**Kick-off: disinfection fog robot**

Our dealers ask for a mobile robot that drives itself through wards, schools and offices and fills each room with a fine disinfectant fog, so that nobody has to stand in it. We are a small specialist maker and sell through those dealers, who also do the servicing. Plan for 200 a year. It is a middle-priced product: cost matters, and so does tooling that 200 sets must pay for.

What it must do:
- Carry 16 litres of disinfectant and fog for three hours on a charge, from a 24 V supply, drawing at most 260 W.
- Put out at least 2 litres an hour, released above 1.2 m.
- Stay within 600 mm in plan and 1,500 mm in height, and weigh at most 65 kg empty.
- Travel at 0.8 m/s and stop from that within 0.5 m, on wet tile too.
- Climb and hold on 1:12 ramps, full, and cross door sills of 8 mm.
- Stand up to a knock of 50 N at 1 m height, full or empty.
- Notice stairs, people's feet, and bed frames and table edges from 400 mm up.

It charges itself on our present dock. The dock's two sprung bars, 40 mm wide, stand on the centre line, 118 and 140 mm above the floor, and give 29.4 V at 7 A. An infrared beacon marks the dock.

The liquids are peroxide, chlorine and quaternary products. Fog settles on everything, and people spill when they fill; neither may reach the electrics. An emergency stop must be in easy reach, and releasing it must not set the robot moving. Dealers clean the fog unit and change fuses on the standing robot with hand tools.

We have an assembly hall with saws, drills, a lathe and a small mill. Within an hour's drive we can buy castings, mouldings, sheet metal, welding, printed parts, formed plastics, springs, rubber, circuit boards and finishing.

---

I start with the loads. At the mass limit the full robot weighs 65 + 16 = 81 kg, so a 1:12 ramp pulls back with 81 × 9.81 / 12 = 66 N. A 0.5 m stop with 0.1 s of delay leaves 0.42 m for braking, which is 0.76 m/s² or 62 N. Both forces are small. The hard parts are a tall body on a narrow base, and liquid above electrics.

**Where sixteen litres can stand**

Low down would be best for balance. The base has 103.5 mm between its two plates, and 16 litres at that depth cover a square of 393 mm. Even a base at the 600 mm limit has only some 415 mm between its tyres, so battery and wheel driver would have no place. The tank therefore goes into the body, with its foot 470 mm up. Inside it measures 188 × 284 × 344 mm less a sloped rear corner, which holds nearly 18 litres to the brim. The filler neck ends about 890 mm up, where a person can pour standing. The 6.5 kg battery goes as low as it can, in a tray 30 mm above the floor.

The tank is rotomoulded HDPE. At 200 a year a blow mould is too dear, and a tank welded from sheet has long seams to leak. Rotomoulding doesn't give accurate threads, so neck and bosses are turned from HDPE and spin-welded on.

**Two driven wheels that must stay on the floor**

Two wheels driven by their difference turn the robot on the spot with two motors. Omnidirectional wheels need at least three, and their rollers would sit in wet disinfectant. I choose hub motors with 165 mm tyres and no gearbox. Full, at my estimate of 55 kg empty, the ramp asks 71 × 9.81 / 12 × 0.0825 / 2 = 2.4 N m a wheel, against 5 rated and 12 peak. At 0.8 m/s they turn at 93 rpm of a possible 120.

Three castors carry the rest, because three always touch. With fixed driven wheels a dip would lift a tyre, so each wheel hangs on a sprung arm with 10 mm of travel each way. The spring is 2.2 N/mm, compressed by 34 mm to about 75 N. It acts 162 mm from the pivot and the wheel 100 mm, which gives 121 N; with the weight of wheel and arm, each tyre presses with about 160 N. With both arms at full droop some 100 N is left, and the ramp needs 29 N of grip. The pivot sits only 48 mm up, so driving or braking force changes the tyre's load by 0.48 of itself.

The price is roll. Empty, a little over 200 N rests on the castors, and the side of their triangle passes 55 mm from the centre, so about 12 N at 1 m starts a lean. A flat steel anti-roll bar, 26 × 4.76 mm, joins the arms. They still move together over a dip, but resist moving against each other, so a few millimetres of difference between the wheels can lift one tyre. The other brake alone then holds 5 / 0.0825 = 61 N, against 58 N on the full ramp. That is too close: a softer bar or stronger brakes must be worked out.

Spring-applied brakes of 5 N m sit in the hubs. On wet tile (friction 0.3) the tyre's load falls to 163 / 1.144 = 142 N. The two tyres then brake with 85 N, and 71 kg stops in 0.27 m plus 0.08 m of delay.

**Steady fog from a falling level**

An air-atomising nozzle is the obvious rival. At about 40 litres of air a minute and 3 bar, compression takes 90 W in theory and perhaps 250 W in a small compressor, which with everything else breaks the 260 W limit. Six ultrasonic discs need 150 W. They work only under a few centimetres of liquid, though, and the tank's level falls by over 300 mm. So they stand in a separate chamber above the tank. A 1.5 L/min pump fills it until a float stops it at 57 mm, and a standpipe returns any surplus above 60 mm. A 2.5 mm hole at the standpipe's foot leaks 0.2 L/min and empties the chamber after work.

The blower's air comes over two elbows and down through the lid, so liquid can't run back to the blower. Fog rises through a fixed mast straight above the chamber, and what condenses runs home. A telescopic mast gains nothing, since 1,350 mm is already inside the height limit. The chamber is cut from 160 mm PVC pipe and 12 mm PVC plate, which needs no tool.

**Keeping wet and electric apart**

Under tank and pump lies a formed PVC tray with a leak probe. A well round the filler catches spills, and hoses take them through the base to the floor. A steel plate parts the tank from the fog board, converter and blower. Foam and rubber close the crown's seam, the mast hole and the side frames against settling fog.

The large covers are 2.5 mm ABS, vacuum-formed and routed. An injection tool for a shell 680 mm tall would never be paid off at 200 a year. Forming asks for open shapes, generous radii and room at trimmed edges, so the body is split into a front and a rear shell with flat aluminium side panels. Small intricate pieces such as the spill well are printed in nylon.

The frame is laser-cut steel plates on aluminium hexagon posts. A welded frame would need a fixture and straightening, and would shut in what I want to reach. A 50 N push at 1 m puts 50 × 0.77 / 0.32 = 120 N on each post at the waist, which is nothing for M8.

**Sensing, stopping and wiring**

A laser scanner looks out through a slot 215 mm up. Two rangers meet the floor about 450 mm ahead of the front castor, further than the wet stop, and two multizone ones, each 45° wide, look upward for bed frames and table corners. Five cliff sensors guard turning and reversing. A pressure strip in front and a safety edge round the flanks and back open the driver's stop input. The red button also drops a relay that cuts drives and fog unit; only a separate reset button closes it again.

One conduit takes the trunk leads from base to body behind the scanner. The motor leads loop forward to take up the arms' travel.

**Building and servicing**

Everything above the base is built on its own plate, leak-tested, then lowered on and held by four M8 screws from below. The power board's fuses are reached through a 140 × 60 mm opening behind the charging contacts, the fog board's behind a side panel. The discs come out through a 100 mm hand port behind a side panel. The filler door weighs little over 1 N, so a 1 N m friction hinge holds it anywhere.

**Against the memo**

- 16 litres: met, nearly 18 to the brim.
- Three hours at 24 V and 260 W: 45 Ah × 24 V = 1,080 Wh, and 1,080 Wh / 260 W = 4.2 h from a new pack; to be tested. A 35 Ah pack would last 3.2 h when new and fall short once it had lost 7%. The 63 cells of 21 × 70 mm and 5 Ah, seven in series and nine abreast, stand in close rows on 142 × 212 mm, so they fit the case of 150 × 220 × 100 mm, and they weigh some 4.4 of its 6.5 kg. The dealer changes the pack when it holds less than 3 × 260 = 780 Wh, 72% of new; how many years that takes has to come from the maker's ageing figures. That the draw stays within 260 W isn't shown. Discs 150, blower 12, pump 10, computer 15, screen 8, brakes 19 and sensors 4 make 218 W, and climbing at 0.5 m/s adds 29 W. The 13 W left must cover the losses of converter and motors; if measurement shows more, the controller must pause the fog on ramps.
- 2 litres an hour: to be tested. Release above 1.2 m: met, at about 1.34 m.
- Size: met, 520 mm at the widest and 1,350 mm high. Mass: 55 kg estimated, to be weighed.
- Speed: met, at 93 of 120 rpm. Stop: 0.35 m on wet tile, met by calculation.
- Ramp: met if even, driving and holding: 2.4 N m a wheel, against 5 from motor and brake alike.
- Sills: on a dry floor 10 mm is within peak torque by estimate (about 180 N × 1.33 = 240 N at the front castor, against 290 N), to be tested. On wet tile only about 4 mm, so missed. A question to the buyer: must 8 mm hold there too? That would take larger castors and tyres with more grip, still to be worked out, and a higher chassis.
- Knock: toward a front corner, empty, it tips at about 540 N × 0.13 m = 70 N at 1 m, and full at about 90 N. Met by calculation for a steady push, but this is the price of a single front castor. A sudden knock has to be tested and the centre of mass, here taken as central, measured; should it tip, it needs two front castors.
- Stairs: met ahead by calculation, with 450 mm of view against a 350 mm stop, to be tested. Astern still open: the single rear sensor can see an edge that lies askew too late for a rear castor, so further sensors there must be worked out.
- Bed frames: a frame 400 mm up stays in view until it is 340 mm ahead of the skirt, which passes under it, and about 410 mm ahead of the body, which would strike it. The wet stop takes 0.35 m. Rangers with a single beam would miss a table corner to one side. The multizone ones see 459 × tan 22.5° = 190 mm to each side at that distance; they stand 50 mm off the centre, so together they cover 240 mm each way, and the body needs 176 mm. The waist's rim fills their view above 32°, so only the zones up to 25° are used. Higher edges come into these zones from farther off, and the computer remembers them. So far met by calculation, to be tested on table corners. But a table edge 750 mm up is 544 mm above the rangers and leaves these zones 544 / tan 25° = 1,170 mm ahead of them. If the robot first faces it from nearer, after a start or a turn, it doesn't see it. Partly missed. Further rangers, higher on the front, must watch this near space; their number and places have to be worked out.
- Feet: the front strip reaches 79° to each side and so overlaps the safety edge, which begins at 76°. If it ended at 39°, a touch in between would show only in motor current and the inertial unit. The strip begins 97 mm up, above most shoes, so a foot there has to be seen before it is touched. Partly missed. The safety edge must run on round the front, low enough to meet a shoe but without hiding the floor from the cliff sensors; its height and their places have to be worked out together. After a touch at full speed the robot would still roll up to 0.35 m. Within 1 m of anything that the scanner sees and that isn't on its map, the controller therefore keeps to 0.3 m/s, from which the wet stop takes 0.04 + 0.03 = 0.07 m. Whether that is slow enough for a foot has to be found by test.
- Dock: contact heights met, at 118 and 140 mm; docking to be tested.
- Emergency stop: met in layout, with the button 843 mm up in front and a separate reset, to be tested.
- Service: met for fuses and fog unit. Changing the battery is a workshop job, with the robot drained and raised or laid down.
- Fog and spills kept from the electrics, and resistance to the three kinds of liquid: to be tested.
- Cost: not costed; prices for 200 sets and their tools are needed before release.

I haven't yet put the low front edge, the higher rangers, the further rear sensors, a softer bar or stronger brakes, or larger castors and tyres for wet sills, into the model that follows. The edge, these rangers, the rear sensors, the bar or brakes, the prices and the tests of the speed near people and of the upward view hold up release; wet sills wait for the buyer's answer.

design.py (build123d, millimetres) builds the pieces and their assembly, and ends with product, the parts list, where each made piece names the folder of its shop programs. Its other words: bodies: what moves as one, the first standing still; joins: how the copies of a body hold; joints: a tree, each at 0 in the pose drawn; holds_by: the pair that keeps a setting, or hand, or load; stops: copies that meet at the end of a range; rolls: how it runs on the floor; springs: their two ends; cables: drawn only; order: each copy with the way it comes from, and how far; show: about six seconds of the product at work; along: threaded on before the wire is fixed; in_place: wound, tied or threaded where it sits; carries: the load of its use; yearly: how many are made in a year; spec: the ratings, loads, sizes and flows of such a product; drives: what moves each axis; tools: tool points with their payload. Part 1 of 5:

FILE: design.py
"""Disinfection fog robot: a two-wheel base, a 16 litre tank, an ultrasonic fog chamber and a fixed mast. The front is -y."""
import functools
import math

from build123d import *


# ---------------------------------------------------------------- sizes

FOIL, THIN, SHEET, PLATE, THICK, HEAVY = 0.91, 1.9, 3.04, 4.76, 6.35, 9.53  # stock gauges
WALL, TRIM = 2.5, 0.3  # formed covers and the play at their trimmed edges
CLEAR = {3: 3.4, 4: 4.5, 5: 5.5, 6: 6.6, 8: 9}  # clearance holes, ISO 273
SINK = 2.24  # a countersink over its thread, ISO 10642
LEAD_IN = 0.5  # chamfer of bores, seats and spigots
CLINCH = {4: 5.4, 5: 6.4, 6: 8.7}  # holes for self-clinching nuts
PITCH = {3: 0.5, 4: 0.7, 5: 0.8, 6: 1, 8: 1.25, 12: 1.5, 16: 1.5, 19: 1, 22: 1.5, 70: 3, 110: 3}
UP, DOWN = (Align.CENTER, Align.CENTER, Align.MIN), (Align.CENTER, Align.CENTER, Align.MAX)
X, Y, Z = Vector(1, 0, 0), Vector(0, 1, 0), Vector(0, 0, 1)
SIDES = (1, -1)  # the robot's left, then its right


def sin(degrees):
    return math.sin(math.radians(degrees))


def cos(degrees):
    return math.cos(math.radians(degrees))


def tan(degrees):
    return math.tan(math.radians(degrees))


def four(dx, dy, x=0, y=0):
    """The corners of a rectangle about (x, y)."""
    return [(x + a * dx, y + b * dy) for a in SIDES for b in SIDES]


def in_plan(places):
    """The x and y of each place."""
    return [(place.position.X, place.position.Y) for place in places]


# Levels of the frame
CASTOR_H, BASE_POST_L, GAP_POST_L, WAIST_POST_L = 68, 103.5, 46, 228
CHASSIS_Z = CASTOR_H
CHASSIS_TOP = CHASSIS_Z + THICK
TOP_PLATE_Z = CHASSIS_TOP + BASE_POST_L
TOP_PLATE_TOP = TOP_PLATE_Z + PLATE
WAIST_PLATE_Z = TOP_PLATE_TOP + GAP_POST_L
WAIST_PLATE_TOP = WAIST_PLATE_Z + SHEET
SHELF_Z = WAIST_PLATE_TOP + WAIST_POST_L
SHELF_TOP = SHELF_Z + SHEET
CHASSIS_R, TOP_PLATE_R, WAIST_PLATE_R = 246, 212, 205.5
POST_FLATS, POST_THREAD, STUD_L, STUD_ROOT, STUD_RELIEF = 19.05, 20, 19, 6.3, 2.65
BASE_POSTS, BODY_POSTS, KEY_WAY_D = four(70, 130), four(80, 80), 17

# Wheels and castors
WHEEL_D, WHEEL_W, TRACK = 165, 45, 380
AXLE_Z, AXLE_D, AXLE_FLATS = WHEEL_D / 2, 16, 14
BRAKE_D, BRAKE_Z, BRAKE_T = 76, 1, 12  # inside the hub
CASTOR_D, CASTOR_TRAIL, CASTOR_HOLES, CASTOR_PLATE = 50, 20, 17.5, 2.5
FRONT_CASTOR_Y, FRONT_CASTOR_W, FRONT_CASTOR_HOLES = -200, 34, 27.5
REAR_CASTORS, CASTOR_W = [(side * 110, 185) for side in SIDES], 18
CASTORS = [(0, FRONT_CASTOR_Y), *REAR_CASTORS]

# Suspension. The arms are cranked down to low pivots, so that a tyre's pull changes its load by under a half
ARM_X, ARM_BAR, ARM_TAIL, ARM_KNEE, ARM_BLEND, PIVOT_Y, PIVOT_Z, SPRING_Y = 144, 31.75, 85, 55, 12, -100, 48, 62
AXLE_PROUD = 0.5  # so that the cap clamps the axle and not the arm
ARM_RISE = AXLE_Z - AXLE_FLATS / 2 + AXLE_PROUD + ARM_BAR / 2 - PIVOT_Z
BAY_X, BAY_FRONT, BAY_REAR = ARM_X - 22, PIVOT_Y - 6, ARM_TAIL + 7
LEAD_X, LEAD_Z, LEAD_NOTCH_X, LEAD_NOTCH_W = 106, 117.5, 104, 36  # the motor's lead turns up in a notch, 5 clear of the chassis at full droop
SWING = 5.65  # each way: 10 mm at the tyre
PIN_D, PIN_PLAY, BUSH_D, BUSH_L, BUSH_FLANGE = 10, 0.03, 12, 10, 1
PIN_HEAD_D, PIN_HEAD_H, PIN_END, CLIP_D, CLIP_T = 15, 3, 4, 8, 1
CLEVIS_W, CLEVIS_H, CLEVIS_GAP, CLEVIS_NOSE, CLEVIS_BACK, CLEVIS_ROOT, CLEVIS_LEAD = 48, 33.5, 34.2, 13, -52, -20, 1
CLEVIS_Z = CHASSIS_Z - CLEVIS_H
CLIP_GROOVE, CLIP_GROOVE_W = CLEVIS_W + 0.2, CLIP_T + 0.1
CLEVIS_HOLES, CLEVIS_DOWELS = ([(side * 15, y) for side in SIDES] for y in (-30, -44))
CLEVIS_THREAD, CLEVIS_DRILLED = 17, 20
DOWEL_D, DOWEL_L, DOWEL_SUNK, DOWEL_FIT, DOWEL_PLAY = 6, 16, 10, 0.02, 0.1  # tight in the clevis, sliding in the chassis: they set the wheel's toe
CLEVIS_CORNER, CLEVIS_ROOT_R, CAP_HOLES, SEAT_W, SEAT_DEPTH = 3, 7, four(9, 17), AXLE_D + 0.1, AXLE_FLATS - AXLE_PROUD
SPRING_D, SPRING_WIRE, SPRING_FREE, SPRING_COILS, SPRING_POCKET, GUIDE_SLOT, GUIDE_L = 27, 2.2, 107, 7, 3, (23, 11), 150
SPRING_SEAT_D, SPIGOT_D, SPIGOT_L = SPRING_D + 1, 22, 10
SPRING_Z = PIVOT_Z + ARM_RISE + ARM_BAR / 2 - SPRING_POCKET
SPRING_L = TOP_PLATE_Z - SPRING_Z
BUFFER_D, BUFFER_L, BUFFER_STUD, BUFFER_Y, DROOP_WASHER_D, DROOP_WASHER_T = 25, 60, 10, -13, 24, 2
DROOP_Z = PIVOT_Z + (ARM_RISE - ARM_BAR / 2) / cos(SWING) - (SPRING_Y - PIVOT_Y + DROOP_WASHER_D / 2) * tan(SWING)
# The anti-roll bar lets the arms swing together and holds them against each other with 33 N/mm: 50 N at 1 m leans the robot 0.4 degrees
ROLL_BAR_H, ROLL_BAR_Y, ROLL_BAR_Z, ROLL_BAR_TIP, ROLL_BAR_BEND = 26, -152, 91, 9, 2 * PLATE
ROLL_BAR_X, ROLL_BAR_HOLES = ARM_X - ARM_BAR / 2 - PLATE / 2, [(y, ROLL_BAR_Z + 8) for y in (-42, 0)]
ROLL_BAR_LINE = [(side * ROLL_BAR_X, y) for side, y in ((-1, ROLL_BAR_TIP), (-1, ROLL_BAR_Y), (1, ROLL_BAR_Y), (1, ROLL_BAR_TIP))]
ROLL_BAR = Plane((0, 0, ROLL_BAR_Z + ROLL_BAR_H / 2), X, Y)
ROLL_BAR_SCREWS = [Plane((side * (ROLL_BAR_X - PLATE / 2), y, z), z_dir=-X * side) for side in SIDES for y, z in ROLL_BAR_HOLES]

# Battery and electrics of the base; battery and power board come out downward
GROUND_CLEARANCE, BATTERY = 30, (150, 220, 100)
BATTERY_PAD, BATTERY_PAD_FITTED, TRAY_FLANGE = 6, 4, 106
BATTERY_Z = GROUND_CLEARANCE + THIN + BATTERY_PAD_FITTED
BATTERY_PLAY, BATTERY_STRIP = 2, (100, 24, 3)
TRAY_X = BATTERY[0] / 2 + BATTERY_PLAY + THIN / 2
STRAP_X, STRAP_Y, STRAP_W, TRAY_Y = 95, 50, 30, 98
TRAY_LINE = [(side * x, z) for side, step in ((-1, 1), (1, -1)) for x, z in
             [(TRAY_FLANGE, CHASSIS_Z - THIN / 2), (TRAY_X, CHASSIS_Z - THIN / 2), (TRAY_X, GROUND_CLEARANCE + THIN / 2)][::step]]
STRAP_LINE = [(side * x, z) for side, step in ((-1, 1), (1, -1)) for x, z in
              [(TRAY_FLANGE, CHASSIS_TOP + THIN / 2), (TRAY_X, CHASSIS_TOP + THIN / 2), (TRAY_X, BATTERY_Z + BATTERY[2] + THIN / 2)][::step]]
BOARD_T, STANDOFF_H = 1.6, 8
POWER_BOARD, POWER_BOARD_Y, POWER_HOLES = (140, 76), 182, four(65, 33)
HATCH, HATCH_HOLES = (170, 86), four(79, 25)
POWER_PLUG_Y, PLUG_ROW = -29, {"battery": -52, "charge": -36, "dock": -24, "logic": -11, "meter": 1, "stop": 13, "drive": 30, "fog": 50}
POWER_PLUGS = {**{name: (x, POWER_PLUG_Y) for name, x in PLUG_ROW.items()}, "signal": (9, -19), "inhibit": (-1.3, -19), "reset": (64, 12)}
DRIVER, DRIVER_HOLES = (150, 97, 31), four(70, 25)
HUB_Y, HUB_H, HUB_HOLES = -97, 20, [(side * 37, 0) for side in SIDES]
CLIFF_R, CLIFF_EAR, CLIFF_WAY_D = 236, 18.5, 10
# place and heading: two sensors ahead of the front castor, one ahead of each tyre, one astern
CLIFFS = [(side * 65, -213, 0) for side in SIDES] + [(CLIFF_R * sin(a), -CLIFF_R * cos(a), a) for a in (52, -52, 180)]
CLIFF_WAYS = [(side * x, y) for x, y in ((65, -192), (188, -120)) for side in SIDES] + [(36, 233)]
LIDAR_Y, LIDAR_D, LIDAR_BASE_H, LIDAR_HOLES, LIDAR_POST_H = -140, 76, 21, four(20, 20), 15
LIDAR_Z, LIDAR_POSTS = WAIST_PLATE_TOP + LIDAR_POST_H, four(47, 20, y=LIDAR_Y)  # it hangs head down, behind the waist door
TRUNK_Y, CONDUIT_D, CONDUIT_L, CONDUIT_Z, PIPE_WALL = 120, 40, 62, TOP_PLATE_Z - 3, 2
COMPUTER, COMPUTER_Y, COMPUTER_HOLES = (110, 100, 40), 10, four(40, 56)
SPEAKER_X, SPEAKER_HOLES = 145, [(21, 21), (-21, -21)]

# Skirt and deck: corners (radius, height, rounding) from the rim upward; angles count from the front
SKIRT_TOP, DECK_SPACER = TOP_PLATE_TOP + WALL, 15
DECK_TOP = SKIRT_TOP + DECK_SPACER + WALL
SKIRT = [(253, 55), (249, 140, 100), (224, SKIRT_TOP, 7)]
DECK = [(220, SKIRT_TOP + TRIM), (213, DECK_TOP, 6)]
SKIRT_MOUTH_R = 185
DECK_SCREWS = [(200 * sin(a), -200 * cos(a)) for a in (65, 115, -115, -65)]
LIDAR_HOLE, POST_HOLE, CONDUIT_HOLE = LIDAR_D + 4, 24, CONDUIT_D + 1
STRIP_Z, STRIP_H, STRIP_T, STRIP_R, STRIP_SPAN = 110, 25, 2, 252, 152  # its ends overlap the bumper's, above them
BUMPER_Z, BUMPER_H, BUMPER_T, BUMPER_R, BUMPER_SPAN = 75, 38, 8, 252, 208
EDGE_LEADS, EDGE_LEAD_HOLE = [(80, 85), (-80, 85), (28, STRIP_Z)], 5  # where the leads of bumper and ribbon pass the skirt
SONAR_ANGLE, SONAR_D, BEACON_D, SENSOR_ROOM = 14.5, 10, 5, 0.5
HOLDER_SCREWS = [(a, z) for a in (-11, 0, 11) for z in (74, 91)]
METER_Z, SOCKET_Z = 157, 133
SWITCH_ANGLE, SWITCH_Z, SWITCH_D, SWITCH_HOLE = 114, 128, 19, 19.5
# The contact block covers an opening in the skirt's back, through which a hand reaches the fuses and the battery's plug
FUSE_OPENING, COVER_Z, COVER, COVER_T, COVER_ANGLE = (140, 60, 10), 134, (184, 76, 12), 2.5, 19.5
COVER_SEAL_W, COVER_SEAL_T, COVER_SEAL_FITTED, BACKING = 4, 1.5, 1, (18, 30, 10)
CONTACT, CONTACT_Y, CONTACT_SUNK, CONTACT_WALL = (60, 12), 257, 2, 4  # the contacts stay 2 inside the bumper
CONTACT_ZS, CONTACT_HOLE_X, CONTACT_BLOCK = (118, 140), 22, (100, 42)
LUG_T, LUG_OFFSET, LUG_REACH, LUG_WINDOW, LUG_WASHER_T = 0.8, 8, 10, (24, 9), 0.5
HOMING = [(side * 40, sum(CONTACT_ZS) / 2) for side in SIDES]  # receivers beside the contacts steer it backward onto the dock

RANGER, RANGER_EAR, RANGER_TILT, RANGER_BOSS, RANGER_WAY_D = (18, 16, 7), 13.5, 25, (7, 4), 8
FLOOR_RANGERS = [Location((side * 80, -165, WAIST_PLATE_Z), (0, 0, side * 15)) * Rot(180, 0, 0) for side in SIDES]
DECK_RANGERS = [Location((side * 50, -176, DECK_TOP), (0, 0, 180)) for side in SIDES]
RANGER_WAYS = [(side * 42, -152) for side in SIDES]  # in the top plate

# Waist and collar
WAIST = [(212, 226), (152, 344, 20), (146, SHELF_Z, 8)]
WAIST_LEAN = math.degrees(math.atan2(WAIST[0][0] - WAIST[1][0], WAIST[1][1] - WAIST[0][1]))
WAIST_MOUTH, WAIST_SCREWS = (188, 188, 14), [(115, -20), (0, 115), (-115, -20), (0, -115)]
RISER, RISER_D, RISER_BORE, SMALL_WAY_D = (121, 32), 25, 21, 16  # cable way into the body and holes for grommets
WAIST_DOOR, WAIST_DOOR_Z, DOOR_R, DOOR_GAP, KNOB_Z = (188, 110), 310, 4, 1, 315
WAIST_GAP, RIM_TRIM = 1.5, (207, 213.5, 222, 228)  # the black trim's radii and levels
WAIST_OPENING = (WAIST_DOOR[0] + 2 * WAIST_GAP, WAIST_DOOR[1] + 2 * WAIST_GAP, DOOR_R + WAIST_GAP)
DOOR_FOOT = WAIST_DOOR_Z - WAIST_DOOR[1] / 2
KNOB_R = WAIST[0][0] - (KNOB_Z - WAIST[0][1]) * tan(WAIST_LEAN)
KNOB = Plane((0, -KNOB_R, KNOB_Z), X, (0, -cos(WAIST_LEAN), sin(WAIST_LEAN)))
DOOR_SPACER, BRACKET_W, BRACKET_FOOT = 3, 30, (68, 108)
LEDGE_T, WAIST_LEDGE_ZS, WAIST_LEDGE_ANGLE, WAIST_LEDGE_SPAN = 3, (290, 330), 37, 16
TAB_ANGLE, TAB_SPAN, TAB_H, TAB_DROP = 12, 6, 18, WAIST_GAP + 4
KNOB_NECK_D, KNOB_NECK_L, KNOB_L = 3.8, 7, 12
DOOR_SAG = 0.1  # of the door's inside over the spacer
BRACKET_MID = KNOB.origin - KNOB.z_dir * (WALL + DOOR_SAG + DOOR_SPACER + SHEET / 2)
BRACKET_FOOT_Z = LIDAR_Z + SHEET / 2
BRACKET_LINE = [(-LIDAR_Y - BRACKET_FOOT[0] / 2, BRACKET_FOOT_Z), (-BRACKET_MID.Y + (BRACKET_MID.Z - BRACKET_FOOT_Z) * tan(WAIST_LEAN), BRACKET_FOOT_Z),
                (-BRACKET_MID.Y - 12 * sin(WAIST_LEAN), BRACKET_MID.Z + 12 * cos(WAIST_LEAN))]
COLLAR_Z, COLLAR_H, COLLAR_T, SADDLE_R = 340.7, 26, 3, 220
# The collar clears the formed neck by twice its tolerance, sits on the waist's flare, and is bedded on elastic adhesive
COLLAR_PLAY, COLLAR_BEAD = 1.5, (12, 20)

# Body: an oval seen from the side, with bevelled edges
BODY_R, BODY_LOW, BODY_HIGH = 190, 560, 872
BODY_X, FLAT_X, BEVEL_BLEND, PANEL_R, SEAM, NECK_HOLE_R = 170, 134, 40, 162, 0.6, 152.5
PANEL_T = SHEET  # a fingertip's 60 N on one bar of the vent gives half its yield
PANEL_SCREWS = [(0, 1018), (138, 922), (-138, 922), (138, 516), (-138, 516), (0, 440)]
VENT_Y, VENT_Z, VENT_SLOT, VENT_PITCH, VENT_COUNT = -15, 618, (135, 4), 11, 11
LEVEL_SLOT, LEVEL_Z, WINDOW, WINDOW_Z, WINDOW_T = (210, 10), 735, (72, 296), 730, 3
FILTER, FILTER_EAR, FILTER_T, FILTER_FITTED = (VENT_SLOT[0] + 5, VENT_PITCH * VENT_COUNT + 14), 8, 12, 8.5
HOLDER_LINE = [(side * (FILTER[1] / 2 + x), z + FOIL / 2) for side, step in ((-1, 1), (1, -1)) for x, z in [(15, 0), (0, 0), (0, FILTER_FITTED)][::step]]
SCREEN_LEAN, SCREEN_BEZEL, SCREEN_LIT = 38, (248, 170, 5), (196, 114)
SCREEN = Plane((0, -149, 993), X, (0, -cos(SCREEN_LEAN), sin(SCREEN_LEAN)))
SCREEN_KEYS, SCREEN_KEY_PITCH, SCREEN_KEY_Y, SCREEN_KEY_D = 6, 19.5, -61, 3
SCREEN_CASE, SCREEN_HOLES = (220, 142, 30), four(98, 45)
POD_X, POD_CHIN, POD_CHIN_LEAN, POD_EDGE = 126, 87, 14, 5
POD_DRAFT, POD_TOP_DRAFT = 3, 1  # the pod's top runs back level to the crown
GASKET_T, GASKET_FITTED, GLASS_ROOM = 3, 2, 1
CLAMP_REACH, JACK_L = 17, 30
STOP_Z, STOP_D, STOP_L, STOP_HOLE = 843, 22, 40, 22.3  # panel hole to IEC 60947-5-1
KEY_X, KEY_LEAN = 105, 12
KEY = Plane((KEY_X, BODY_R * sin(KEY_LEAN), BODY_HIGH + BODY_R * cos(KEY_LEAN)), X, (0, sin(KEY_LEAN), cos(KEY_LEAN)))
RELEASE_AT = (108, 800)  # the brake release button, where a hand pushes the robot
FILLER_DOOR_W, FILLER_DOOR_T, FILLER_DOOR_ARC, FILLER_DOOR_R, PULL_ARC = 130, 4, 58, 8, 50
FILLER_LEDGE_ARC, FILLER_LEDGE_SPAN = 44, 20
HINGE_Z, HINGE_T = 849.5, 6
FILLER_DOOR_Z = HINGE_Z + DOOR_GAP / 2
HINGE_HOLES = [(side * 28, 12) for side in SIDES]
PULL = Plane((0, BODY_R * cos(PULL_ARC), BODY_HIGH + BODY_R * sin(PULL_ARC)), X, (0, cos(PULL_ARC), sin(PULL_ARC)))
# The crown is sealed against the fog that falls on it: at the shells' seam, round the mast and over the side frames
SEAM_FLANGE_T, SEAM_FLANGE_H, FRAME_SEAL = 4, 8, (3, 5)

# Body frame
FRAME_X, FRAME_R, FRAME_RING = BODY_X - PLATE, 157, 27
MAT_T, DRIP_WALL, DRIP_H, DRIP_DRAFT = 5, 2, 42, 5
TANK_Z, TANK_H = SHELF_TOP + MAT_T + DRIP_WALL, 352
TANK_TOP = TANK_Z + TANK_H
PAD, PAD_FITTED = (100, 60, 15), 10
UPPER_Z = TANK_TOP + PAD_FITTED
UPPER_TOP = UPPER_Z + SHEET
SHELF_LINE = [(side * (FRAME_X - SHEET / 2), z) for side, z in ((-1, 32), (-1, SHEET / 2), (1, SHEET / 2), (1, 32))]
UPPER_LINE = [(side * (FRAME_X - SHEET / 2), z) for side, z in ((-1, -29), (-1, SHEET / 2), (1, SHEET / 2), (1, -29))]
FRAME_SCREWS = [(side * y, z) for y, z in ((70, SHELF_Z + 22), (60, UPPER_Z - 19)) for side in SIDES]
BLOCK_Y, BLOCK_ZS, BLOCK, BLOCK_LEAD, INSERT_D, INSERT_HOLE_L = 143, (600, 840), (20, 30), 3, 5, 10
BLOCK_SCREWS, FLOAT_HOLE, FLOAT_SEAT, FLOAT_SUNK = [(side * BLOCK_Y, z) for side in SIDES for z in BLOCK_ZS], 5.5, 9.5, 2.5  # M4 with 0.75 of float
TANK_X = 98
GEAR_X, GEAR_W = TANK_X + PAD_FITTED, 216
GEAR_FACE = GEAR_X + SHEET
GEAR_LINE = [(GEAR_X + 27, SHELF_TOP + SHEET / 2), (GEAR_X + SHEET / 2, SHELF_TOP + SHEET / 2), (GEAR_X + SHEET / 2, UPPER_Z - SHEET / 2), (GEAR_X - 22, UPPER_Z - SHEET / 2)]
GEAR_FEET, GEAR_HEADS = [(125, side * 88) for side in SIDES], [(95, side * 40) for side in SIDES]
UPPER_WAY, PRONG_X, PRONG_W, PRONG_GAP = (128, 54), 32, 26, 0.8
KERB_X, KERB, EAVES_Y = 103, (6, 8), 114  # a kerb and eaves on the upper shelf keep drips from the electrics

# Tank and plumbing
TANK_FRONT, TANK_REAR, TANK_WALL, TANK_EDGE = -120, 172, 4, 12
TANK_SIDE = [(TANK_FRONT, 0), (115, 0), (TANK_REAR, 70), (TANK_REAR, TANK_H), (TANK_FRONT, TANK_H)]
TANK_RIBS, TANK_RIB_ZS, TANK_RIB_R, TANK_RIB_DEPTH, TANK_RIB_BLEND = (-50, 105), (70, 305), 22, 7, 10
DRIP, DRIP_AT = (260, 268), (-27, 7)  # under the tank, its side ports, the pump and the hoses
DRIP_LEAN, DRIP_REAR, DRIP_CORNER, DRIP_CORNER_LEAN = 41, TANK_REAR + 4, (30, 24), 32  # its back leans out past the tank's, and one corner follows the shell's bevel
WELL_R, WELL_DEPTH, WELL_BLEND, WELL_HOLE = 23, 25, 3, 24  # it catches what the drain's seal weeps
TANK_STRAP_ZS, TANK_STRAP = (610, 760), (25, 1.5)
BOSS_D, BOSS_H, BOSS_PILOT, PORT_D, PORT_HEX_H, SWIVEL_L = 30, 12, 22, 16, 6, 5
PORT_SEAL_T, PORT_SEAL_FITTED = 1.5, 1.2
FITTING_H = BOSS_H + PORT_SEAL_FITTED
DRAIN_Y, FILLER_Y, TANK_FLOAT = -70, 124, (64, 142)
SUCTION, GAUGE_Z, GAUGE_X = (60, 508), 575, -146
SIGHT_D, SIGHT_WALL, SIGHT_L = 12, 1.5, 275
FILLER_D, FILLER_BORE, FILLER_H, FILLER_FLANGE, FILLER_PILOT, FILLER_THREAD = 70, 60, 70, 78, 66, 15
FILLER_RELIEF, FILLER_ROOT, FILLER_HOLE, PORT_HOLE = 6, FILLER_D - 4, FILLER_PILOT + 0.4, BOSS_PILOT + 0.5
PUMP, PUMP_HOLES, BARB_RISE, BARB_REACH = (-133, -50), [(-12, 46), (12, -44)], 18, 30
PLINTH = (36, 104, 12)
PUMP_Z = TANK_Z + PLINTH[2]
FEED_Y, FEED_WAY_Y, BARB_D, HOSE_D, HOSE_BORE, HOSE_ON, HOSE_BEND = -38, -78, 9, 11, 8, 14, 40
COCK_L, COCK_D, COCK_BARB_D, DRAIN_HOSE_D, DRAIN_HOSE_BORE, STOW_WALL = 155, 18, 13, 16, 12, 2
STOW = Vector(BODY_POSTS[3][0], BODY_POSTS[3][1] - POST_FLATS / 2 - STOW_WALL - DRAIN_HOSE_D / 2, 318)  # the drain hose's clip, on a waist post
DRAIN_TIP = STOW + X * 35
# What misses the filler runs from a well round it to the drip tray's outlet, and by a hose through waist and base to the floor.
# The outlet passes 4 L/min, a slipped suction hose 2.5; its sill keeps enough in the tray to wet the leak probe
SPILL, SPILL_Y, SPILL_Z, SPILL_WALL = (164, 100, 22), 135, TANK_TOP + 4, 2
SPILL_HUB_H, NECK_SEAL, NECK_GROOVE_D, SILL_SEAL = 8, (69, 2), FILLER_D + 3.2, (150, 3.5, 6)
SPOUT = Plane((-SPILL[0] / 2, 112, BARB_D / 2 + 0.6), z_dir=-X)  # in the well's coordinates
GULLY, GULLY_D, GULLY_BORE, GULLY_L, GULLY_SILL, GULLY_H = (-114, 26), 17, 13.5, 34, (28, 3), 16
OVERFLOW_D, OVERFLOW_BORE, OVERFLOW_WAY, OVERFLOW_END = 20, 16, (-120, 114), 45

# Air and fog
BLOWER_Y, BLOWER_T, BLOWER_MOUTH, BLOWER_RISE, BLOWER_HOLES, MOUNT_H = -30, 32, 54, 68, [(-48, 48), (48, -48)], 12
DUCT_X, DUCT_D, ELBOW_CORE, ELBOW_REACH = GEAR_FACE + MOUNT_H + BLOWER_T / 2, 40, 25, 47
ADAPTER_Z, ADAPTER_H, STUB_L = VENT_Z + BLOWER_RISE, 30, 46
BLOWER_SEAL = (108, 88, 8)
CONVERTER, CONVERTER_HOLES = (-45, 525), [(side * 37, 0) for side in SIDES]
RESERVE, RESERVE_AT, RESERVE_HOLES = (72, 40, 38), (-68, 714), [(0, side * 25) for side in SIDES]
FOG_BOARD, FOG_BOARD_AT, FOG_HOLES = (70, 100), (68, 745), four(30, 45)
FOG_PLUGS = {"supply": (-13, -41), "atomiser": (13, -41), "pump": (-28, -20), "blower": (-28, 0), "leak": (28, 4), "link": (28, 22),
             "chamber": (-10, 42), "tank": (8, 42)}
CHAMBER_D, CHAMBER_WALL, CHAMBER_H, CHAMBER_PLATE, CHAMBER_CORNER, CHAMBER_SUNK = 160, 4, 123, (170, 168, 12), 12, 3
GROOVE_W, SEAL_CORD, SEAL_ROOM, TIES, TIE_WASHER_T = 5, 3.5, 2.8, four(68, 68), 1.6
SLEEVE_D, SLEEVE_WALL, SLEEVE_L = 12, 2.5, CHAMBER_H - 2 * CHAMBER_SUNK  # the lid stops on them with its seal squeezed by a fifth
FLOOR_TOP = UPPER_TOP + CHAMBER_PLATE[2]
LID_Z = FLOOR_TOP + SLEEVE_L
LID_TOP = LID_Z + CHAMBER_PLATE[2]
LID_FITTING_Z = LID_TOP + PORT_SEAL_FITTED
INLET, INLET_Z = (45, -20), LID_TOP + ELBOW_REACH  # the air comes over the top and down through the lid, so no liquid runs back to the blower
AIR_PIPE_L = INLET_Z - ELBOW_CORE - ADAPTER_Z - ADAPTER_H
WEEP_D = 2.5  # passes 0.2 L/min against the pump's 1.5, and empties the chamber into the tank 9 minutes after the pump stops
STANDPIPE_Y, STANDPIPE_D, STANDPIPE_WALL, STANDPIPE_L, LIQUID_DEPTH, GROMMET_HOLE = 50, 25, 3, 110, 60, 32
WEEP_Z = STANDPIPE_L - LIQUID_DEPTH + WEEP_D / 2
ATOMISER, ATOMISER_Y, ATOMISER_HOLES, FLOOR_THREAD, FLOOR_DRILLED, THUMB_L = (100, 70, 28), -15, [(side * 42, 0) for side in SIDES], 8.2, 9.4, 35
# The atomiser comes out for descaling through a hand port behind the window panel, once the chamber has emptied itself
HAND_D, HAND_BORE, HAND_X, HAND_L, HAND_THREAD, HAND_SEAL_T, HAND_SEAL_FITTED = 110, 100, -52, 56, 12, 2, 1.6
HAND_PORT = Plane((HAND_X - HAND_L, 0, (FLOOR_TOP + LID_Z) / 2), Y, -X)  # its outer end
FEED, GLAND, GLAND_D, CHAMBER_FLOAT = (-40, FEED_Y), (10, -45), 12, (58, 22)
FEED_AIM = (Vector(PUMP[0], FEED_WAY_Y) - Vector(*FEED)).normalized()
BAFFLE, BAFFLE_CORNER, BAFFLE_Y, BAFFLE_RODS, ROD_D, ROD_L, ROD_SUNK = (96, 80, 3), 30, 28, [(side * 38, 24) for side in SIDES], 8, 32, 6
CEMENT = 0.1  # play of a cemented seat

# Mast and head
MAST_Y, MAST_D, MAST_WALL, MAST_HOLE, UPPER_MAST_D, UPPER_MAST_WALL = 40, 63, 4.7, 67, 55, 3
RING_Z, RING_H, FUNNEL_Z, RIM_Z, HEAD_TOP, HEAD_R = 1150, 18, 1288, 1328, 1350, 102
RING_SPIGOT, RING_SOCKET, RING_BORE, HEAD_WALL, FUNNEL_SPIGOT = 15, 14, 47, 1.85, 14
SOCKET_D, SOCKET_H, SOCKET_PILOT, ENGAGED, MAST_PLAY, CLAMP_SCREW_H = 80, 56, 62, 50, 0.2, 46
MAST_Z = LID_TOP + SOCKET_H - ENGAGED
MAST_L, UPPER_MAST_Z = RING_Z - MAST_Z, RING_Z + RING_H - RING_SOCKET
UPPER_MAST_L = FUNNEL_Z - UPPER_MAST_Z - TRIM
MAST_GROOVE, MAST_GROOVE_W, MAST_GROOVE_D, MAST_SEAL = 12, 2.65, 59.8, (59, 2)  # one O-ring, squeezed 15% and fitted with silicone grease
MAST_SEAT_D, UPPER_FOOT_D, UPPER_SEAT_D = 54.2, 54.6, 49.8  # machined, so that the pipes' tolerances stay out of the cemented fits
BEZEL_TOP, BEZEL_SEAL, BEZEL_GROOVE, BEZEL_GROOVE_D = BODY_HIGH + BODY_R + 5, (62, 2), 2.5, MAST_D + 3.2  # its O-ring is squeezed by a fifth
MAST_FOOT_D, MAST_FOOT_L, LOCK_GROOVE, LOCK_GROOVE_W = MAST_D - 0.2, ENGAGED + 3, CLAMP_SCREW_H - SOCKET_H + ENGAGED, 6
FUNNEL_R = (UPPER_SEAT_D - CEMENT) / 2
LIP = [(HEAD_R, 0), (HEAD_R - 0.2, 2.2, 2.2)]  # a land for the cement at the rim
FUNNEL = [*LIP, (FUNNEL_R, RIM_Z - FUNNEL_Z), (FUNNEL_R - 0.3, RIM_Z - FUNNEL_Z + FUNNEL_SPIGOT + 6, 3)]
HEAD_CAP = [*LIP, (81, HEAD_TOP - RIM_Z, 6)]
OUTLET_R, OUTLET_W, OUTLET_ARC, OUTLETS = 88, 7, 40, 6

# Tapped holes of the plates: thread, places
CASTOR_SCREWS = four(FRONT_CASTOR_HOLES, CASTOR_HOLES, y=FRONT_CASTOR_Y) + [p for x, y in REAR_CASTORS for p in four(CASTOR_HOLES, CASTOR_HOLES, x, y)]
CLEVIS_SCREWS, DOWELS = ([(side * ARM_X + x, PIVOT_Y + y) for side in SIDES for x, y in places] for places in (CLEVIS_HOLES, CLEVIS_DOWELS))
GUIDES, BUFFERS = ([(side * ARM_X, y) for side in SIDES] for y in (SPRING_Y, BUFFER_Y))
STRAP_SCREWS, TRAY_SCREWS, HATCH_SCREWS = four(STRAP_X, STRAP_Y), four(STRAP_X, TRAY_Y), [(x, POWER_BOARD_Y + y) for x, y in HATCH_HOLES]
CLIFF_SCREWS = [(x + side * CLIFF_EAR * cos(a), y + side * CLIFF_EAR * sin(a)) for x, y, a in CLIFFS for side in SIDES]
SPEAKER_SCREWS = [(side * SPEAKER_X + x, y) for side in SIDES for x, y in SPEAKER_HOLES]
FLOOR_RANGER_EARS, DECK_RANGER_EARS = ([place * Pos(side * RANGER_EAR, 0) for place in places for side in SIDES] for places in (FLOOR_RANGERS, DECK_RANGERS))
CHASSIS_TAPS = [(5, CASTOR_SCREWS + STRAP_SCREWS + TRAY_SCREWS + HATCH_SCREWS), (3, CLIFF_SCREWS)]
TOP_PLATE_TAPS = [(8, GUIDES), (6, BUFFERS), (4, DECK_SCREWS + DRIVER_HOLES), (3, [(x, HUB_Y + y) for x, y in HUB_HOLES])]
WAIST_PLATE_TAPS = [(3, LIDAR_POSTS + [(x, COMPUTER_Y + y) for x, y in COMPUTER_HOLES] + SPEAKER_SCREWS + in_plan(FLOOR_RANGER_EARS))]
SHELF_TAPS = [(3, WAIST_SCREWS)]
GEAR_TAPS = [(3, [(at[0] + y, at[1] + z) for at, places in ((CONVERTER, CONVERTER_HOLES), (FOG_BOARD_AT, FOG_HOLES), (RESERVE_AT, RESERVE_HOLES)) for y, z in places])]

# Holes for clinch nuts, on the face that the screw enters, in each piece's coordinates
SHELF_NUTS = [Plane((x, y, SHEET)) for x, y in GEAR_FEET] + [Plane((side * FRAME_X, y, z - SHELF_Z), z_dir=X * side) for side in SIDES for y, z in FRAME_SCREWS[:2]]
LUG_NUTS = [Plane((side * FRAME_X, y, z - UPPER_Z), z_dir=X * side) for side in SIDES for y, z in FRAME_SCREWS[2:]]
TIE_NUTS = [Plane((x, y, SHEET)) for x, y in TIES]
GEAR_NUTS = [Plane((x, y, UPPER_Z)) for x, y in GEAR_HEADS] + [Plane((GEAR_FACE, BLOWER_Y + y, VENT_Z + z), z_dir=X) for y, z in BLOWER_HOLES]
KNOB_NUT = Plane((-BRACKET_MID.Y, 0, BRACKET_MID.Z), z_dir=(cos(WAIST_LEAN), 0, sin(WAIST_LEAN))).offset(SHEET / 2)

# ---------------------------------------------------------------- shared shapes


def outline(corners, inset=0):
    """A face from corners (x, y) or (x, y, radius); counter-clockwise ones may be moved inward by inset."""
    spots = [Vector(*corner[:2]) for corner in corners]
    moved, radii = [], []
    for k, corner in enumerate(corners):
        come, go = (spots[k] - spots[k - 1]).normalized(), (spots[(k + 1) % len(spots)] - spots[k]).normalized()
        moved.append(spots[k] + Vector(-come.Y - go.Y, come.X + go.X) * (inset / (1 + come.dot(go))))
        radii.append(corner[2] - math.copysign(1, come.cross(go).Z) * inset if len(corner) > 2 else 0)
    face = Face(Wire.make_polygon(moved))
    for spot, radius in zip(moved, radii):
        if radius > 0:
            face = face.fillet_2d(radius, [face.vertices().sort_by_distance(spot)[0]])
    return face


def profile(*corners):
    """A half section (radius, height) to revolve about z."""
    return Plane.XZ * outline(corners)


def bent(line, thickness, radius=None):
    """The section in x and z of sheet whose middle follows line; bends have an inner radius of one thickness, unless one is given."""
    radius = radius or thickness
    spots = [Vector(*p) for p in line]
    ways = [(b - a).normalized() for a, b in zip(spots, spots[1:])]
    faces = []
    for side in SIDES:
        corners = []
        for spot, come, go in zip(spots, ways[:1] + ways, ways + ways[-1:]):
            at = spot + Vector(-come.Y - go.Y, come.X + go.X) * (side * thickness / 2 / (1 + come.dot(go)))
            turn = come.cross(go).Z * side
            corners.append((at.X, at.Y) if abs(turn) < 1e-6 else (at.X, at.Y, radius if turn > 0 else radius + thickness))
        faces += corners[::side]
    return Plane.XZ * outline(faces)


def holes(d, places, plane=Plane.XY, depth=None):
    """Drills the part that is being built: through all, or to a depth under the plane."""
    with Locations(*[plane.location * Pos(*place) for place in places]):
        if depth:
            Cylinder(d / 2, depth, align=DOWN, mode=Mode.SUBTRACT)
        else:
            Hole(d / 2, depth=HEAD_TOP)


def pierce(d, planes, reach=12):
    """Drills a wall of the part that is being built along each plane's normal."""
    with Locations(*[plane.location for plane in planes]):
        Cylinder(d / 2, 2 * reach, mode=Mode.SUBTRACT)


def slab(length, width, radius, height, at=(0, 0, 0), plane=Plane.XY, mode=Mode.ADD):
    """A block with rounded upright corners, in the part that is being built."""
    face = outline([(a * length / 2, b * width / 2, radius) for a, b in ((-1, -1), (1, -1), (1, 1), (-1, 1))])
    extrude(plane.location * Pos(*at) * face, height, mode=mode)


def hexagon(flats, z, height, mode=Mode.ADD):
    """A hexagon on the axis of the part that is being built."""
    radius = flats / 2 / cos(30)
    extrude(Pos(0, 0, z) * outline([(radius * cos(a), radius * sin(a)) for a in range(0, 360, 60)]), height, mode=mode)


@functools.cache
def tube(outer, bore, length):
    with BuildPart() as part:
        Cylinder(outer / 2, length, align=UP)
        if bore:
            Hole(bore / 2)
    return part.part


def dome(corners, inset=0, past=0):
    """The solid under a round cover; inset gives its inside, and past carries it on below the rim."""
    (r0, z0), (r1, z1) = corners[0][:2], corners[1][:2]
    low = z0 - past - inset
    face = outline([(-20, low), (r0 + (r0 - r1) / (z1 - z0) * (z0 - low), low), *corners[1:], (-20, corners[-1][1])], inset)
    with BuildPart() as part:
        with BuildSketch(Plane.XZ):
            add(face)
            split(bisect_by=Plane.YZ)
        revolve(axis=Axis.Z)
    return part.part


@functools.cache
def skirt_body(inset=0):
    return dome(SKIRT, inset, past=inset)


def on_skirt(angle, z):
    """The plane that touches the skirt there, x level."""
    point, normal = max(skirt_body().find_intersection_points(Axis((0, 0, z), Y)), key=lambda hit: hit[0].Y)
    out = Vector(sin(angle), -cos(angle))
    return Plane(out * point.Y + Z * z, (cos(angle), sin(angle), 0), out * abs(normal.Y) + Z * abs(normal.Z))


def on_strip(angle):
    """The upright plane on the face of the front strip."""
    out = Vector(sin(angle), -cos(angle))
    return Plane(out * (STRIP_R + STRIP_T) + Z * STRIP_Z, (cos(angle), sin(angle), 0), out)


def facing(at, way):
    """The place whose z axis points that way."""
    return Plane(at, z_dir=way).location


def on_rear(x, z, y=BODY_R):
    return Plane((x, y, z), -X, Y)


def body_section(inset=0):
    """Half the body's section; its bevels run on past the side panels."""
    far = BODY_X + 15
    edge = BODY_R - (far - FLAT_X) * (BODY_R - PANEL_R) / (BODY_X - FLAT_X)
    return outline([(-far, -inset), (far, -inset), (far, edge), (FLAT_X, BODY_R, BEVEL_BLEND), (-FLAT_X, BODY_R, BEVEL_BLEND), (-far, edge)], inset)


@functools.cache
def oval(inset=0):
    """The solid under the body's shells."""
    section = body_section(inset)
    with BuildPart() as part:
        revolve(Pos(0, 0, BODY_HIGH) * section, Axis((0, 0, BODY_HIGH), X), 180)
        for turn in (0, 180):
            extrude(Pos(0, 0, BODY_LOW) * Rot(0, 0, turn) * section, BODY_HIGH - BODY_LOW, dir=Z)
        revolve(Pos(0, 0, BODY_LOW) * section, Axis((0, 0, BODY_LOW), -X), 180)
    return part.part


@functools.cache
def pod(inset=0):
    """The raised seat of the screen."""
    flank = Vector(sin(POD_DRAFT), cos(POD_DRAFT)).cross(SCREEN.y_dir).normalized()
    faces = [(SCREEN.origin, SCREEN.z_dir),
             (Z * (BODY_HIGH + BODY_R - 1), Vector(0, -sin(POD_TOP_DRAFT), cos(POD_TOP_DRAFT))),
             (SCREEN.origin - SCREEN.y_dir * POD_CHIN, Vector(0, -cos(POD_CHIN_LEAN), -sin(POD_CHIN_LEAN))),
             *[(SCREEN.origin + X * side * POD_X, Vector(side * flank.X, flank.Y, flank.Z)) for side in SIDES]]
    back, bottom = -10, 850
    with BuildPart() as part:
        with Locations((0, -back, bottom)):
            Box(400, 260, 240, align=(Align.CENTER, Align.MAX, Align.MIN))
        for origin, normal in faces:
            split(bisect_by=Plane(origin - normal * inset, z_dir=normal), keep=Keep.BOTTOM)
        fillet([e for e in part.edges() if e.center().Y < -back - 1 and e.center().Z > bottom + 1], POD_EDGE - inset)
    return part.part


def shell_room(side):
    """Where the rear (1) or front (-1) shell is left after trimming."""
    with BuildPart() as part:
        with Locations((0, side * (SEAM / 2 + 150), 0)):
            Box(2 * (BODY_X - TRIM), 300, 1200, align=UP)
        Cylinder(NECK_HOLE_R, SHELF_Z, align=UP, mode=Mode.SUBTRACT)
    return part.part


def band(radius, thickness, height, span):
    """A strip with round ends, rolled about z; its middle is at the front."""
    with BuildPart() as part:
        revolve(Rot(0, 0, -90 - span / 2) * profile((radius - 5, -height / 2), (radius + thickness + 5, -height / 2), (radius + thickness + 5, height / 2), (radius - 5, height / 2)), Axis.Z, span)
        with Locations(*[facing((radius * sin(a), -radius * cos(a), 0), (sin(a), -cos(a), 0)) for a in (span / 2, -span / 2)]):
            Cylinder(height / 2 - 0.01, 2 * thickness + 6)
        Cylinder(radius + thickness, 2 * height, mode=Mode.INTERSECT)
        Cylinder(radius, 2 * height, mode=Mode.SUBTRACT)
    return part.part


def saddle(z):
    """All that lies above a saddle whose lowest line is at z."""
    with BuildPart() as part:
        with Locations((0, 0, z + SADDLE_R)):
            Cylinder(SADDLE_R, 500, rotation=(0, 90, 0))
    return part.part


def neck_cone(more):
    """The waist's neck, so much larger in radius, and carried on below the collar."""
    (r0, z0), (r1, z1), low = WAIST[1][:2], WAIST[2][:2], COLLAR_Z - 5
    with BuildPart() as part:
        revolve(profile((0, low), (r0 + more + (r0 - r1) * (z0 - low) / (z1 - z0), low), (r1 + more, z1), (0, z1)), Axis.Z)
    return part.part


def tank_body(inset=0):
    """Two grooves stiffen each flank."""
    r, (low, high) = TANK_RIB_R + inset, TANK_RIB_ZS
    with BuildPart() as rib:
        with BuildSketch(Plane.XZ):
            with Locations((0, (low + high) / 2)):
                SlotCenterToCenter(high - low, 2 * r, rotation=90)
            split(bisect_by=Plane.YZ)
        revolve(axis=Axis.Z)
    with BuildPart() as part:
        extrude(Plane.YZ * outline(TANK_SIDE, inset), TANK_X - inset, both=True)
        fillet(part.edges(), TANK_EDGE - inset)
        with Locations(*[Location((side * (TANK_X + TANK_RIB_R - TANK_RIB_DEPTH), y, 0), (0, 0, 90 - side * 90)) for side in SIDES for y in TANK_RIBS]):
            add(rib.part, mode=Mode.SUBTRACT)
        fillet([e for face in part.faces().filter_by(Axis.X) for wire in face.inner_wires() for e in wire.edges()], TANK_RIB_BLEND - inset)
    return part.part


def tank_ports():
    """The faces that carry a boss: drain, suction, gauge, floats."""
    return [Plane((0, DRAIN_Y, 0), X, -Z), Plane((-TANK_X, SUCTION[0], SUCTION[1] - TANK_Z), -Y, -X),
            Plane((-TANK_X, 0, GAUGE_Z - TANK_Z), Z, -X), Plane((*TANK_FLOAT, TANK_H), X, Z)]


def drip_body(inset=0, height=DRIP_H):
    (right, rear), _, _, (left, front) = four(DRIP[0] / 2, DRIP[1] / 2, *DRIP_AT)
    floor = [Vector(corner) for corner in ((left, front), (right, front), (right, rear), (left + DRIP_CORNER[0], rear), (left, rear - DRIP_CORNER[1]))]
    leans = (DRIP_DRAFT, DRIP_DRAFT, DRIP_LEAN, DRIP_CORNER_LEAN, DRIP_DRAFT)
    well = [(-5, -WELL_DEPTH), (WELL_R - WELL_DEPTH * tan(DRIP_DRAFT), -WELL_DEPTH, 5), (WELL_R, 0, WELL_BLEND), (WELL_R + 15, 0), (WELL_R + 15, 10), (-5, 10)]
    with BuildPart() as part:
        with Locations((*DRIP_AT, inset)):
            Box(2 * DRIP[0], 2 * DRIP[1], height, align=UP)
        for start, end, lean in zip(floor, floor[1:] + floor[:1], leans):
            normal = (end - start).normalized().cross(Z) * cos(lean) - Z * sin(lean)
            split(bisect_by=Plane(start - normal * inset, z_dir=normal), keep=Keep.BOTTOM)
        fillet([e for e in part.edges() if e.bounding_box().size.Z > 1], 14 - inset)
        fillet(part.faces().sort_by(Axis.Z)[0].edges(), 5 - inset)
        with BuildSketch(Plane.XZ.offset(-DRAIN_Y)):
            add(outline(well, inset))
            split(bisect_by=Plane.YZ)
        revolve(axis=Axis((0, DRAIN_Y, 0), Z))
    return part.part


def shelf_plan():
    corner = [(FRAME_X + 5, 100), (FRAME_X - 12, 100), (125, 142, 10)]
    return outline([point for a, b in ((1, 1), (-1, 1), (-1, -1), (1, -1)) for point in [(a * x, b * y, *r) for x, y, *r in corner][::a * b]])


def side_oval(radius):
    """The body's outline from the side, at that radius."""
    with BuildSketch(Plane.YZ) as sketch:
        with Locations((0, (BODY_LOW + BODY_HIGH) / 2)):
            SlotCenterToCenter(BODY_HIGH - BODY_LOW, 2 * radius, rotation=90)
    return sketch.sketch


# ---------------------------------------------------------------- base: made pieces


def make_chassis():
    with BuildPart() as part:
        with BuildSketch() as plan:
            Circle(CHASSIS_R)
            with Locations(*[(side * (BAY_X + 100), (BAY_FRONT + BAY_REAR) / 2) for side in SIDES]):  # bays for arms and wheels
                RectangleRounded(200, BAY_REAR - BAY_FRONT, 8, mode=Mode.SUBTRACT)
            with Locations(*[(side * BAY_X, 0) for side in SIDES]):  # notches for the motors' leads
                RectangleRounded(2 * (BAY_X - LEAD_NOTCH_X), LEAD_NOTCH_W, 8, mode=Mode.SUBTRACT)
            with Locations((0, -CHASSIS_R - 10)):  # room for the sensor holder
                RectangleRounded(170, 60, 4, mode=Mode.SUBTRACT)
            fillet([v for v in plan.vertices() if math.hypot(v.X, v.Y) > CHASSIS_R - 0.1 and abs(v.X) > 200], 5)
            RectangleRounded(BATTERY[0] + 16, BATTERY[1] + 2 * BATTERY_PLAY, 3, mode=Mode.SUBTRACT)
            with Locations(*BODY_POSTS):  # the way to the four screws that free all that stands on the base
                Circle(KEY_WAY_D / 2, mode=Mode.SUBTRACT)
            with Locations((0, POWER_BOARD_Y)):
                RectangleRounded(POWER_BOARD[0] + 4, POWER_BOARD[1] + 4, 4, mode=Mode.SUBTRACT)
        extrude(amount=THICK)
        holes(CLEAR[8], BASE_POSTS)
        holes(CLEAR[6], CLEVIS_SCREWS)
        holes(DOWEL_D + DOWEL_PLAY, DOWELS)
        holes(CLIFF_WAY_D, CLIFF_WAYS)
        holes(RISER_D, [OVERFLOW_WAY])
        for thread, places in CHASSIS_TAPS:
            holes(thread, places)
    return part.part

def make_top_plate():
    with BuildPart() as part:
        Cylinder(TOP_PLATE_R, PLATE, align=UP)
        holes(CLEAR[8], BASE_POSTS + BODY_POSTS)
        holes(CONDUIT_D + 0.4, [(0, TRUNK_Y)])
        holes(CLIFF_WAY_D, RANGER_WAYS)
        holes(POST_HOLE, [OVERFLOW_WAY])
        slab(100, 70, 10, PLATE, mode=Mode.SUBTRACT)  # air for the driver's back
        for thread, places in TOP_PLATE_TAPS:
            holes(thread, places)
    return part.part


def make_waist_plate():
    with BuildPart() as part:
        with BuildSketch():
            Circle(WAIST_PLATE_R)
            with Locations(*[(side * SPEAKER_X, 0) for side in SIDES]):  # speaker grilles
                with GridLocations(0, 8, 1, 4):
                    SlotOverall(34, 4, mode=Mode.SUBTRACT)
        extrude(amount=SHEET)
        holes(CLEAR[8], BODY_POSTS)
        holes(CONDUIT_HOLE, [(0, TRUNK_Y)])
        holes(LIDAR_HOLE, [(0, LIDAR_Y)])
        holes(RANGER_WAY_D, in_plan(FLOOR_RANGERS))
        holes(POST_HOLE, [OVERFLOW_WAY])
        for thread, places in WAIST_PLATE_TAPS:
            holes(thread, places)
    return part.part


def post_thread(end):
    """A blind M8 hole in an end of the post that is being built."""
    holes(8, [(0, 0)], end, POST_THREAD)
    holes(6.8, [(0, 0)], end, POST_THREAD + 4)


def post(length):
    with BuildPart() as part:
        hexagon(POST_FLATS, 0, length)
        post_thread(Plane.XY.offset(length))
        post_thread(Plane((0, 0, 0), X, -Z))
    return part.part


def make_base_post():
    return post(BASE_POST_L)


def make_gap_post():
    """Its own M8 stud passes the waist plate and goes 16 into the waist post."""
    root, relief, tip = STUD_ROOT / 2, GAP_POST_L + STUD_RELIEF, GAP_POST_L + STUD_L
    with BuildPart() as part:
        hexagon(POST_FLATS, 0, GAP_POST_L)
        revolve(profile((0, GAP_POST_L), (root, GAP_POST_L), (root, relief), (4, relief), (4, tip - 1), (3, tip), (0, tip)), Axis.Z)
        post_thread(Plane((0, 0, 0), X, -Z))
    return part.part


def make_waist_post():
    return post(WAIST_POST_L)


def arm_side():
    """The arm's outline in y and z, from its pivot."""
    knee = Vector(ARM_KNEE, ARM_RISE)
    with BuildSketch() as sketch:
        SlotCenterPoint(knee / 2, knee, ARM_BAR)
        with Locations(knee):
            Rectangle(ARM_TAIL - PIVOT_Y - ARM_KNEE, ARM_BAR, align=(Align.MIN, Align.CENTER))
        fillet(sketch.vertices().sort_by_distance(knee - Y * ARM_BAR / 2)[0], ARM_BLEND)
    return sketch.face()


def lead_in(d, at, width):
    """Chamfers both mouths of a bore along x, in the part that is being built."""
    with Locations(*[facing((side * width / 2, *at), X * side) for side in SIDES]):
        Cone(d / 2 - LEAD_IN, d / 2 + LEAD_IN, 2 * LEAD_IN, align=DOWN, mode=Mode.SUBTRACT)


def make_arm():
    """Origin on the pivot."""
    axle, spring, low = -PIVOT_Y, SPRING_Y - PIVOT_Y, ARM_RISE - ARM_BAR / 2
    flank = [(SEAT_W / 2 + LEAD_IN, 0), (SEAT_W / 2, LEAD_IN), (SEAT_W / 2, SEAT_DEPTH)]
    with BuildPart() as part:
        extrude(Plane.YZ * arm_side(), ARM_BAR / 2, both=True)
        holes(BUSH_D, [(0, 0)], Plane.YZ)
        lead_in(BUSH_D, (0, 0), ARM_BAR)
        seat = outline([(axle + side * y, low + z) for side in SIDES for y, z in flank[::side]])  # of the axle's flats
        extrude(Plane.YZ * seat, ARM_BAR, both=True, mode=Mode.SUBTRACT)
        holes(6, [(x, axle + y) for x, y in CAP_HOLES])
        holes(6, [(y - PIVOT_Y, z - PIVOT_Z) for y, z in ROLL_BAR_HOLES], Plane.YZ)
        with BuildSketch(Plane((0, spring, low))):
            SlotOverall(*GUIDE_SLOT, rotation=90)
        extrude(amount=ARM_BAR, mode=Mode.SUBTRACT)
        holes(SPRING_SEAT_D, [(0, spring)], Plane.XY.offset(low + ARM_BAR), SPRING_POCKET)
    return part.part


def make_clevis():
    """Hangs under the chassis. Origin under the pivot."""
    top, pivot = Plane.XY.offset(CLEVIS_H), (0, PIVOT_Z - CLEVIS_Z)
    with BuildPart() as part:
        slab(CLEVIS_W, CLEVIS_NOSE - CLEVIS_BACK, CLEVIS_CORNER, CLEVIS_H, (0, (CLEVIS_NOSE + CLEVIS_BACK) / 2, 0))
        slab(CLEVIS_GAP, 80, CLEVIS_ROOT_R, CLEVIS_H, (0, CLEVIS_ROOT + 40, 0), mode=Mode.SUBTRACT)
        chamfer(part.edges().filter_by(Axis.Z).group_by(Axis.Y)[-1].sort_by_distance((0, 0, 0))[:2], CLEVIS_LEAD)
        holes(PIN_D, [pivot], Plane.YZ)  # H8 for the f7 pin
        lead_in(PIN_D, pivot, CLEVIS_W)
        holes(6, CLEVIS_HOLES, top, CLEVIS_THREAD)
        holes(5, CLEVIS_HOLES, top, CLEVIS_DRILLED)
        holes(DOWEL_D - DOWEL_FIT, CLEVIS_DOWELS, top, DOWEL_SUNK)
        holes(DOWEL_D - 0.3, CLEVIS_DOWELS, top, DOWEL_SUNK + 1)
    return part.part


def make_pivot_pin():
    """Origin under the head."""
    r, end = (PIN_D - PIN_PLAY) / 2, CLIP_GROOVE + PIN_END
    with BuildPart() as part:
        revolve(profile((0, -PIN_HEAD_H), (PIN_HEAD_D / 2, -PIN_HEAD_H), (PIN_HEAD_D / 2, 0), (r, 0), (r, end - 0.8), (r - 0.8, end), (0, end)), Axis.Z)
        with Locations((0, 0, CLIP_GROOVE)):  # DIN 6799 groove
            add(tube(2 * PIN_D, CLIP_D, CLIP_GROOVE_W), mode=Mode.SUBTRACT)
    return part.part


def make_axle_cap():
    with BuildPart() as part:
        slab(34, 52, 5, HEAVY)
        holes(CLEAR[6], CAP_HOLES)
    return part.part


def make_spring():
    return tube(SPRING_D, SPRING_D - 2 * SPRING_WIRE, SPRING_L)


def make_anti_roll_bar():
    """Its middle twists. The far tyre lifts at 6 mm between the arms, which keeps it under 160 MPa."""
    with BuildPart() as part:
        extrude(bent(ROLL_BAR_LINE, PLATE, ROLL_BAR_BEND), ROLL_BAR_H / 2, both=True)
        holes(CLEAR[6], [(ROLL_BAR.origin.Z - z, y) for y, z in ROLL_BAR_HOLES], Plane.YZ)
    return part.part


def make_battery_tray():
    with BuildPart() as part:
        extrude(bent(TRAY_LINE, THIN), BATTERY[1] / 2, both=True)
        holes(CLEAR[5], TRAY_SCREWS)
    return part.part


def make_battery_strap():
    with BuildPart() as part:
        extrude(bent(STRAP_LINE, THIN), STRAP_W / 2, both=True)
        holes(CLEAR[5], [(side * STRAP_X, 0) for side in SIDES])
    return part.part


def make_battery_pad():
    with BuildPart() as part:
        slab(BATTERY[0] - 6, BATTERY[1] - 6, 8, BATTERY_PAD)
    return part.part


def make_battery_strip():
    """Stuck to the battery; it takes up the play in tray and chassis."""
    length, width, thickness = BATTERY_STRIP
    with BuildPart() as part:
        slab(length, width, 4, thickness)
    return part.part


def make_board_hatch():
    """Carries the power board, which comes out downward with it."""
    with BuildPart() as part:
        slab(*HATCH, 10, SHEET)
        holes(CLEAR[5], HATCH_HOLES)
        holes(3, POWER_HOLES)
    return part.part


def board(size, places):
    with BuildPart() as part:
        slab(*size, 2, BOARD_T)
        holes(3.2, places)
    return part.part


def make_power_board():
    return board(POWER_BOARD, POWER_HOLES)


def make_fog_board():
    return board(FOG_BOARD, FOG_HOLES)


def make_conduit():
    return tube(CONDUIT_D, CONDUIT_D - 2 * PIPE_WALL, CONDUIT_L)


def cover_screws():
    return [on_skirt(180 - side * COVER_ANGLE, COVER_Z) for side in SIDES]


def skirt_holes():
    """Diameter and places of the holes in the skirt's wall."""
    return [(3.2, [on_skirt(*spot) for spot in HOLDER_SCREWS]),
            (SONAR_D + SENSOR_ROOM, [on_strip(side * SONAR_ANGLE) for side in SIDES]),
            (BEACON_D + SENSOR_ROOM, [on_strip(0)] + [on_rear(x, z, SKIRT[1][0]) for x, z in HOMING]),
            (12.5, [on_skirt(0, SOCKET_Z)]),
            (SWITCH_HOLE, [on_skirt(side * SWITCH_ANGLE, SWITCH_Z) for side in SIDES] + [on_skirt(0, METER_Z)]),
            (EDGE_LEAD_HOLE, [on_skirt(*spot) for spot in EDGE_LEADS]),
            (CLEAR[4], cover_screws())]


def make_skirt():
    with BuildPart() as part:
        add(skirt_body())
        add(skirt_body(WALL), mode=Mode.SUBTRACT)
        holes(2 * SKIRT_MOUTH_R, [(0, 0)])
        holes(CLEAR[4], DECK_SCREWS)
        slab(*FUSE_OPENING, 60, (0, COVER_Z, -CONTACT_Y), Plane.XZ, Mode.SUBTRACT)
        for d, planes in skirt_holes():
            pierce(d, planes)
    return part.part
